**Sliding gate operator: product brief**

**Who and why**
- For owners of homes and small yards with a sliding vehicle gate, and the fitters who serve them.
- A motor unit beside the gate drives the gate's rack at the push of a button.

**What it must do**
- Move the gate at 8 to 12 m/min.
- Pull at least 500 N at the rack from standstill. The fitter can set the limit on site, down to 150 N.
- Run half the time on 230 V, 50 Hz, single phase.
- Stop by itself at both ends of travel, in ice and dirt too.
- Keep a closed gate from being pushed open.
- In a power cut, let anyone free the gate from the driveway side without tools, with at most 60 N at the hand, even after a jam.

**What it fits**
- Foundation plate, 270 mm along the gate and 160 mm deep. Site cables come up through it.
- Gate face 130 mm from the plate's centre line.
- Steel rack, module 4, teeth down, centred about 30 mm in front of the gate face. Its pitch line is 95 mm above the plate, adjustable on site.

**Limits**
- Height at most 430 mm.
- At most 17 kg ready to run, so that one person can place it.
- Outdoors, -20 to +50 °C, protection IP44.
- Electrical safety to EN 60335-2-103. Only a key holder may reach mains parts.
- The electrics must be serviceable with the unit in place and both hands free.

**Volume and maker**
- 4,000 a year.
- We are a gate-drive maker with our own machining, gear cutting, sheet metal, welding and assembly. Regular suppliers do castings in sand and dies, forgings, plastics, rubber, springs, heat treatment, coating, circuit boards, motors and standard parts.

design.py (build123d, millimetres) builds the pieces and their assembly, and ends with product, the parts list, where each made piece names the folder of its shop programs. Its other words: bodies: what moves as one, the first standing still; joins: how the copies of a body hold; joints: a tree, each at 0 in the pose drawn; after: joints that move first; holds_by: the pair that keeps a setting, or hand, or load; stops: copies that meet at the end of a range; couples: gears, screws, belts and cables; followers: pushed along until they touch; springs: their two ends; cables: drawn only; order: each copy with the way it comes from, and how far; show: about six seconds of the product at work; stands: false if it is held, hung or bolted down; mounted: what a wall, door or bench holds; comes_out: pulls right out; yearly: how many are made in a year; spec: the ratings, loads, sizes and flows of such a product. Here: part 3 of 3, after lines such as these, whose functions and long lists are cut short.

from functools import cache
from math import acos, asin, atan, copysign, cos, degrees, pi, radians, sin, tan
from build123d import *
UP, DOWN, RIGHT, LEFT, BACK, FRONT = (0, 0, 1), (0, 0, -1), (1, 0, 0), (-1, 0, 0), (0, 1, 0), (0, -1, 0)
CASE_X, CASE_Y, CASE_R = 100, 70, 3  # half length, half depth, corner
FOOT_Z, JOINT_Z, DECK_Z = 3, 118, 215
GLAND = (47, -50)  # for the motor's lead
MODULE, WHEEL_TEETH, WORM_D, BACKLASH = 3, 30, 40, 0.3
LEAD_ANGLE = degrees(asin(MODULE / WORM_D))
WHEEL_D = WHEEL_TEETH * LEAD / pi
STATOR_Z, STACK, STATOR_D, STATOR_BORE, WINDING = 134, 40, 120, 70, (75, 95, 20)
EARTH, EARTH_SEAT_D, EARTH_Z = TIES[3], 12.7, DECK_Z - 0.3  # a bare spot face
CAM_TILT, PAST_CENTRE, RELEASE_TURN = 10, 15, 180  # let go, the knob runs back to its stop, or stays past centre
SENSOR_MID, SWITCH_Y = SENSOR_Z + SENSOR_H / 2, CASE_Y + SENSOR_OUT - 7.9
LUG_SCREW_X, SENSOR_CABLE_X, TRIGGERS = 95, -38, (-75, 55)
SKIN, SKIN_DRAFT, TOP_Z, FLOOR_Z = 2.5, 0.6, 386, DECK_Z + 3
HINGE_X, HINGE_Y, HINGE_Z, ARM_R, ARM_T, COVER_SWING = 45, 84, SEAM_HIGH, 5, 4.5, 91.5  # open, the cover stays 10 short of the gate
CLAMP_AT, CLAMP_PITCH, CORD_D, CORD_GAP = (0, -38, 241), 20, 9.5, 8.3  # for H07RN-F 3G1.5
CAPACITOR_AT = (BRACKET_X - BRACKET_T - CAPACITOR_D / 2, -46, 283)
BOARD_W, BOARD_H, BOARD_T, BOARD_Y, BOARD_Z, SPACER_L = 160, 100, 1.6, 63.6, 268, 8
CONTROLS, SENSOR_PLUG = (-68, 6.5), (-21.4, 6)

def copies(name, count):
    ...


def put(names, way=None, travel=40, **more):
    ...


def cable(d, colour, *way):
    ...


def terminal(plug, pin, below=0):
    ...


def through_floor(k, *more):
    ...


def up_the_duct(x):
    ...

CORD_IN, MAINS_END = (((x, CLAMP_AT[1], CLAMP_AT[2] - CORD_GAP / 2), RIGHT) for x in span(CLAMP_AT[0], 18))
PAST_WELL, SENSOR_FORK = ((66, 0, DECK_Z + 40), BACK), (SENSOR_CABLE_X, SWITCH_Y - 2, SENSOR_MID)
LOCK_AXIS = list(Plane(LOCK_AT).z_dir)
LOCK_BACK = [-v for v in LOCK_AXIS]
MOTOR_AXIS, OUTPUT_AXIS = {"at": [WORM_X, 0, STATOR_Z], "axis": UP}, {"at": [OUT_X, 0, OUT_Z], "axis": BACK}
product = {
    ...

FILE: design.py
    "cables": [
        cable(CORD_D, "grey", *up_the_duct(-86), *through_floor(1, CORD_IN, MAINS_END)),
        *[cable(2.5, colour, MAINS_END, ((40, -30, DECK_Z + 38), (1, 1, 0)), PAST_WELL, terminal("Mains", pin, 20), terminal("Mains", pin)) for pin, colour in enumerate(("blue", "brown"))],
        cable(2.5, "green", MAINS_END, ((24, -40, DECK_Z + 36), UP), ((EARTH[0] - 11, -44, DECK_Z + 18), DOWN), ((EARTH[0] - 11, EARTH[1] + 4, DECK_Z + 7), FRONT)),  # slack, to outlast a pull on the cord
        cable(6.5, "black", ((GLAND[0] - 5, GLAND[1] + 11, STATOR_Z + STACK + 17), (0, -1, 1)), ((*GLAND, DECK_Z - 9), UP), ((*GLAND, DECK_Z + 28), UP),
              ((60, 0, DECK_Z + 30), BACK), terminal("Motor", 1, 20)),
        *[cable(2.5, colour, terminal("Motor", 1, 20), terminal("Motor", pin)) for pin, colour in enumerate(("blue", "brown", "black"))],
        *[cable(2.5, "white", ((CAPACITOR_AT[0] - 14, CAPACITOR_AT[1] + 6 * pin, CAPACITOR_AT[2] + 1), DOWN), PAST_WELL, terminal("Capacitor", pin, 12), terminal("Capacitor", pin)) for pin in (0, 1)],
        *[cable(3, "black", ((x + 25 * way, SWITCH_Y, SENSOR_MID), (way, 0, 0)), (SENSOR_FORK, (way, 0, 0))) for x, way in zip(TRIGGERS, (1, -1))],
        cable(5, "black", (SENSOR_FORK, FRONT), ((SENSOR_CABLE_X, CASE_Y - 8, SENSOR_MID), FRONT), *through_floor(0, ((SENSOR_PLUG[0] + 3, BOARD_Y - 3, BOARD_Z + SENSOR_PLUG[1]), BACK))),
        cable(5, "grey", *up_the_duct(-72), *through_floor(2, ((CONTROLS[0] + 10, BOARD_Y - 8, BOARD_Z - 12), UP), ((CONTROLS[0] + 10, BOARD_Y - 8, BOARD_Z + 3), UP))),
    ],
    "order": [
        {"group": "rotor", "steps": [put("Rotor-1"), put("Rotor bush-1", DOWN), put("Rotor bush-2", UP)]},
        *[{"group": f"disc {k}", "steps": [put(f"Clutch disc-{k}"), put(f"Clutch facing-{k}", way)]} for k, way in ((1, UP), (2, DOWN))],
        {"group": "worm", "steps": [
            put("Worm shaft-1"), put("Clutch pin-1", FRONT), put("@disc 1", UP, 120), put("@rotor", UP, 110), put("@disc 2", UP, 60),
            put("Clutch pin-2", path=[[0, 0, 3.3], [0, -50, 0]]), put("Clutch spring-1", UP, 50), put("Clutch screw-1", UP),
            put(["Worm bearing inner-1", "Worm bearing outer-1"], DOWN), put(["Worm bearing inner-2", "Worm bearing outer-2"], UP)]},

        {"group": "output", "steps": [
            put("Bearing flange-1"), put("Output seal-1", FRONT), put(["Back bearing inner-1", "Back bearing outer-1"], FRONT), put("Bore circlip-1", FRONT),
            put("Output shaft-1", BACK, 180), put("Shaft circlip-1", FRONT, 120), put("Spring shim-1", FRONT, 120), put("Release spring-1", FRONT, 120),
            put("Thrust washer-1", FRONT, 80), put("Cross key-1", RIGHT, 50), put("Worm wheel-1", FRONT, 90), put("Wheel shim-1", FRONT), put("Wheel circlip-1", FRONT),
            put(["Front bearing inner-1", "Front bearing outer-1"], FRONT), put("Flange ring-1", FRONT, 130)]},
        {"group": "motor", "steps": [put("Upper housing-1"), put("Stator-1", DOWN, 90), put(copies("Tie screw", 4), DOWN, 80), put("Gland washer-1", UP), put("Gland-1", UP)]},
        {"group": "sensor", "steps": [put("Sensor bar-1"), put(copies("Limit switch", 2), DOWN)]},
        {"group": "cover", "steps": [
            put("Cover-1"), put("Cover seal-1", DOWN, 130), put(["Lock barrel-1", "Lock core-1"], LOCK_AXIS), put("Lock nut-1", LOCK_BACK), put("Lock cam-1", LOCK_BACK), put("Lock screw-1", LOCK_BACK)]},
        {"group": "knob", "steps": [put("Release knob-1"), put(["Swash race-1", "Swash ring-1"], BACK)]},
        {"group": "board", "steps": [put("Control board-1"), put("Triac-1", FRONT), put("Heat sink-1", FRONT)]},
        put("Lower housing-1"), put("@worm", UP, 120),
        put("@output", BACK, 135, lead=pi * WHEEL_D / tan(radians(LEAD_ANGLE)), at=OUTPUT_AXIS["at"]), put(copies("Flange screw", 4), BACK, 60),
        put(copies("Dowel sleeve", 2), UP), put("Gasket-1", UP, 120), put("@motor", UP, 130), put(copies("Case screw", 4), UP, 120), put("Top seal-1", UP),
        put("Rod seal-1", FRONT), put("Push rod-1", FRONT, 90), put("Release body-1", FRONT), put(copies("Release screw", 2), FRONT),
        put("@knob", FRONT), put(["Knob race-1", "Post race-1"], FRONT), put("Knob washer-1", FRONT), put("Knob screw-1", FRONT), put("Knob cap-1", FRONT),
        put("Pinion key-1", RIGHT, 12), put("Pinion-1", BACK), put("Pinion washer-1", BACK), put("Pinion bolt-1", BACK),
        put("Grommet-1", BACK), put("@sensor", BACK), put("Sensor screw-1", LEFT), put("Sensor screw-2", BACK), put("Breather-1", BACK),
        *[put(names, way) for k, way in ((1, LEFT), (2, RIGHT)) for names in (
            f"Angle pad-{k}", f"Mounting angle-{k}", copies("Angle washer", 2 * k)[-2:], copies("Angle bolt", 2 * k)[-2:])],
        # The oil goes in before the filler cap, and the mains cord and control cable are laid on site
        put("Rating plate-1", FRONT), put(copies("Stud", 4), UP), put("Base gasket-1", UP), put("Base-1", UP), put("Earth washer-1", UP, 160), put("Earth lug-1", UP, 160), put("Earth screw-1", UP, 160),
        put([*copies("Cable cover", 3), "Filler cap-1", "Fuse holder-1"], UP, 160), put(copies("Spare fuse", 3), UP, 160),
        put([*copies("Stud washer", 3), "Capacitor bracket-1"], UP, 160), put(copies("Stud nut", 4), UP, 160),
        put(copies("Board spacer", 6), FRONT), put("@board", FRONT), put(copies("Board screw", 6), FRONT),
        put("Cord clamp-1", UP), put(copies("Clamp screw", 2), UP),
        put("Capacitor-1", UP, 100), put(copies("Cable tie", 2), in_place="tied"),
        put("@cover", UP, 150), put(copies("Friction washer", 4), BACK),
        *[put(name, way, 25) for name, way in (("Hinge pin-1", LEFT), ("Rivet washer-1", RIGHT), ("Hinge pin-2", RIGHT), ("Rivet washer-2", LEFT))],
    ],
    "show": [
        {"move": {"cover": COVER_SWING}, "seconds": 0.8}, {"light": True, "seconds": 0.2}, {"move": {"motor": 360 * WHEEL_TEETH / 2}, "seconds": 2.2, "steady": True},
        {"move": {"release": RELEASE_TURN}, "seconds": 0.7}, {"move": {"freewheel": -180}, "seconds": 0.7}, {"move": {"release": 0}, "seconds": 0.5},
        {"move": {"cover": 0}, "seconds": 0.7}, {"move": {"lock": -90}, "seconds": 0.4},
    ],
    "spec": {
        "size": [247, None, TOP_Z], "grams": 13300, "volts": 230, "watts": 650, "ip": 44,
        "loads": [{"joint": "drive", "newton_metres": 18}, {"joint": "release", "newtons": 100}, {"joint": "cover", "newtons": 50}],
        "work": [{"drive": "motor", "by": "motor", "out": "drive", "newtons": 18000, "rated": 2500}, {"drive": "release", "by": "hand", "out": "key", "travel": 6}],
    },
    "mounted": copies("Mounting angle", 2),
    "stands": False,
}
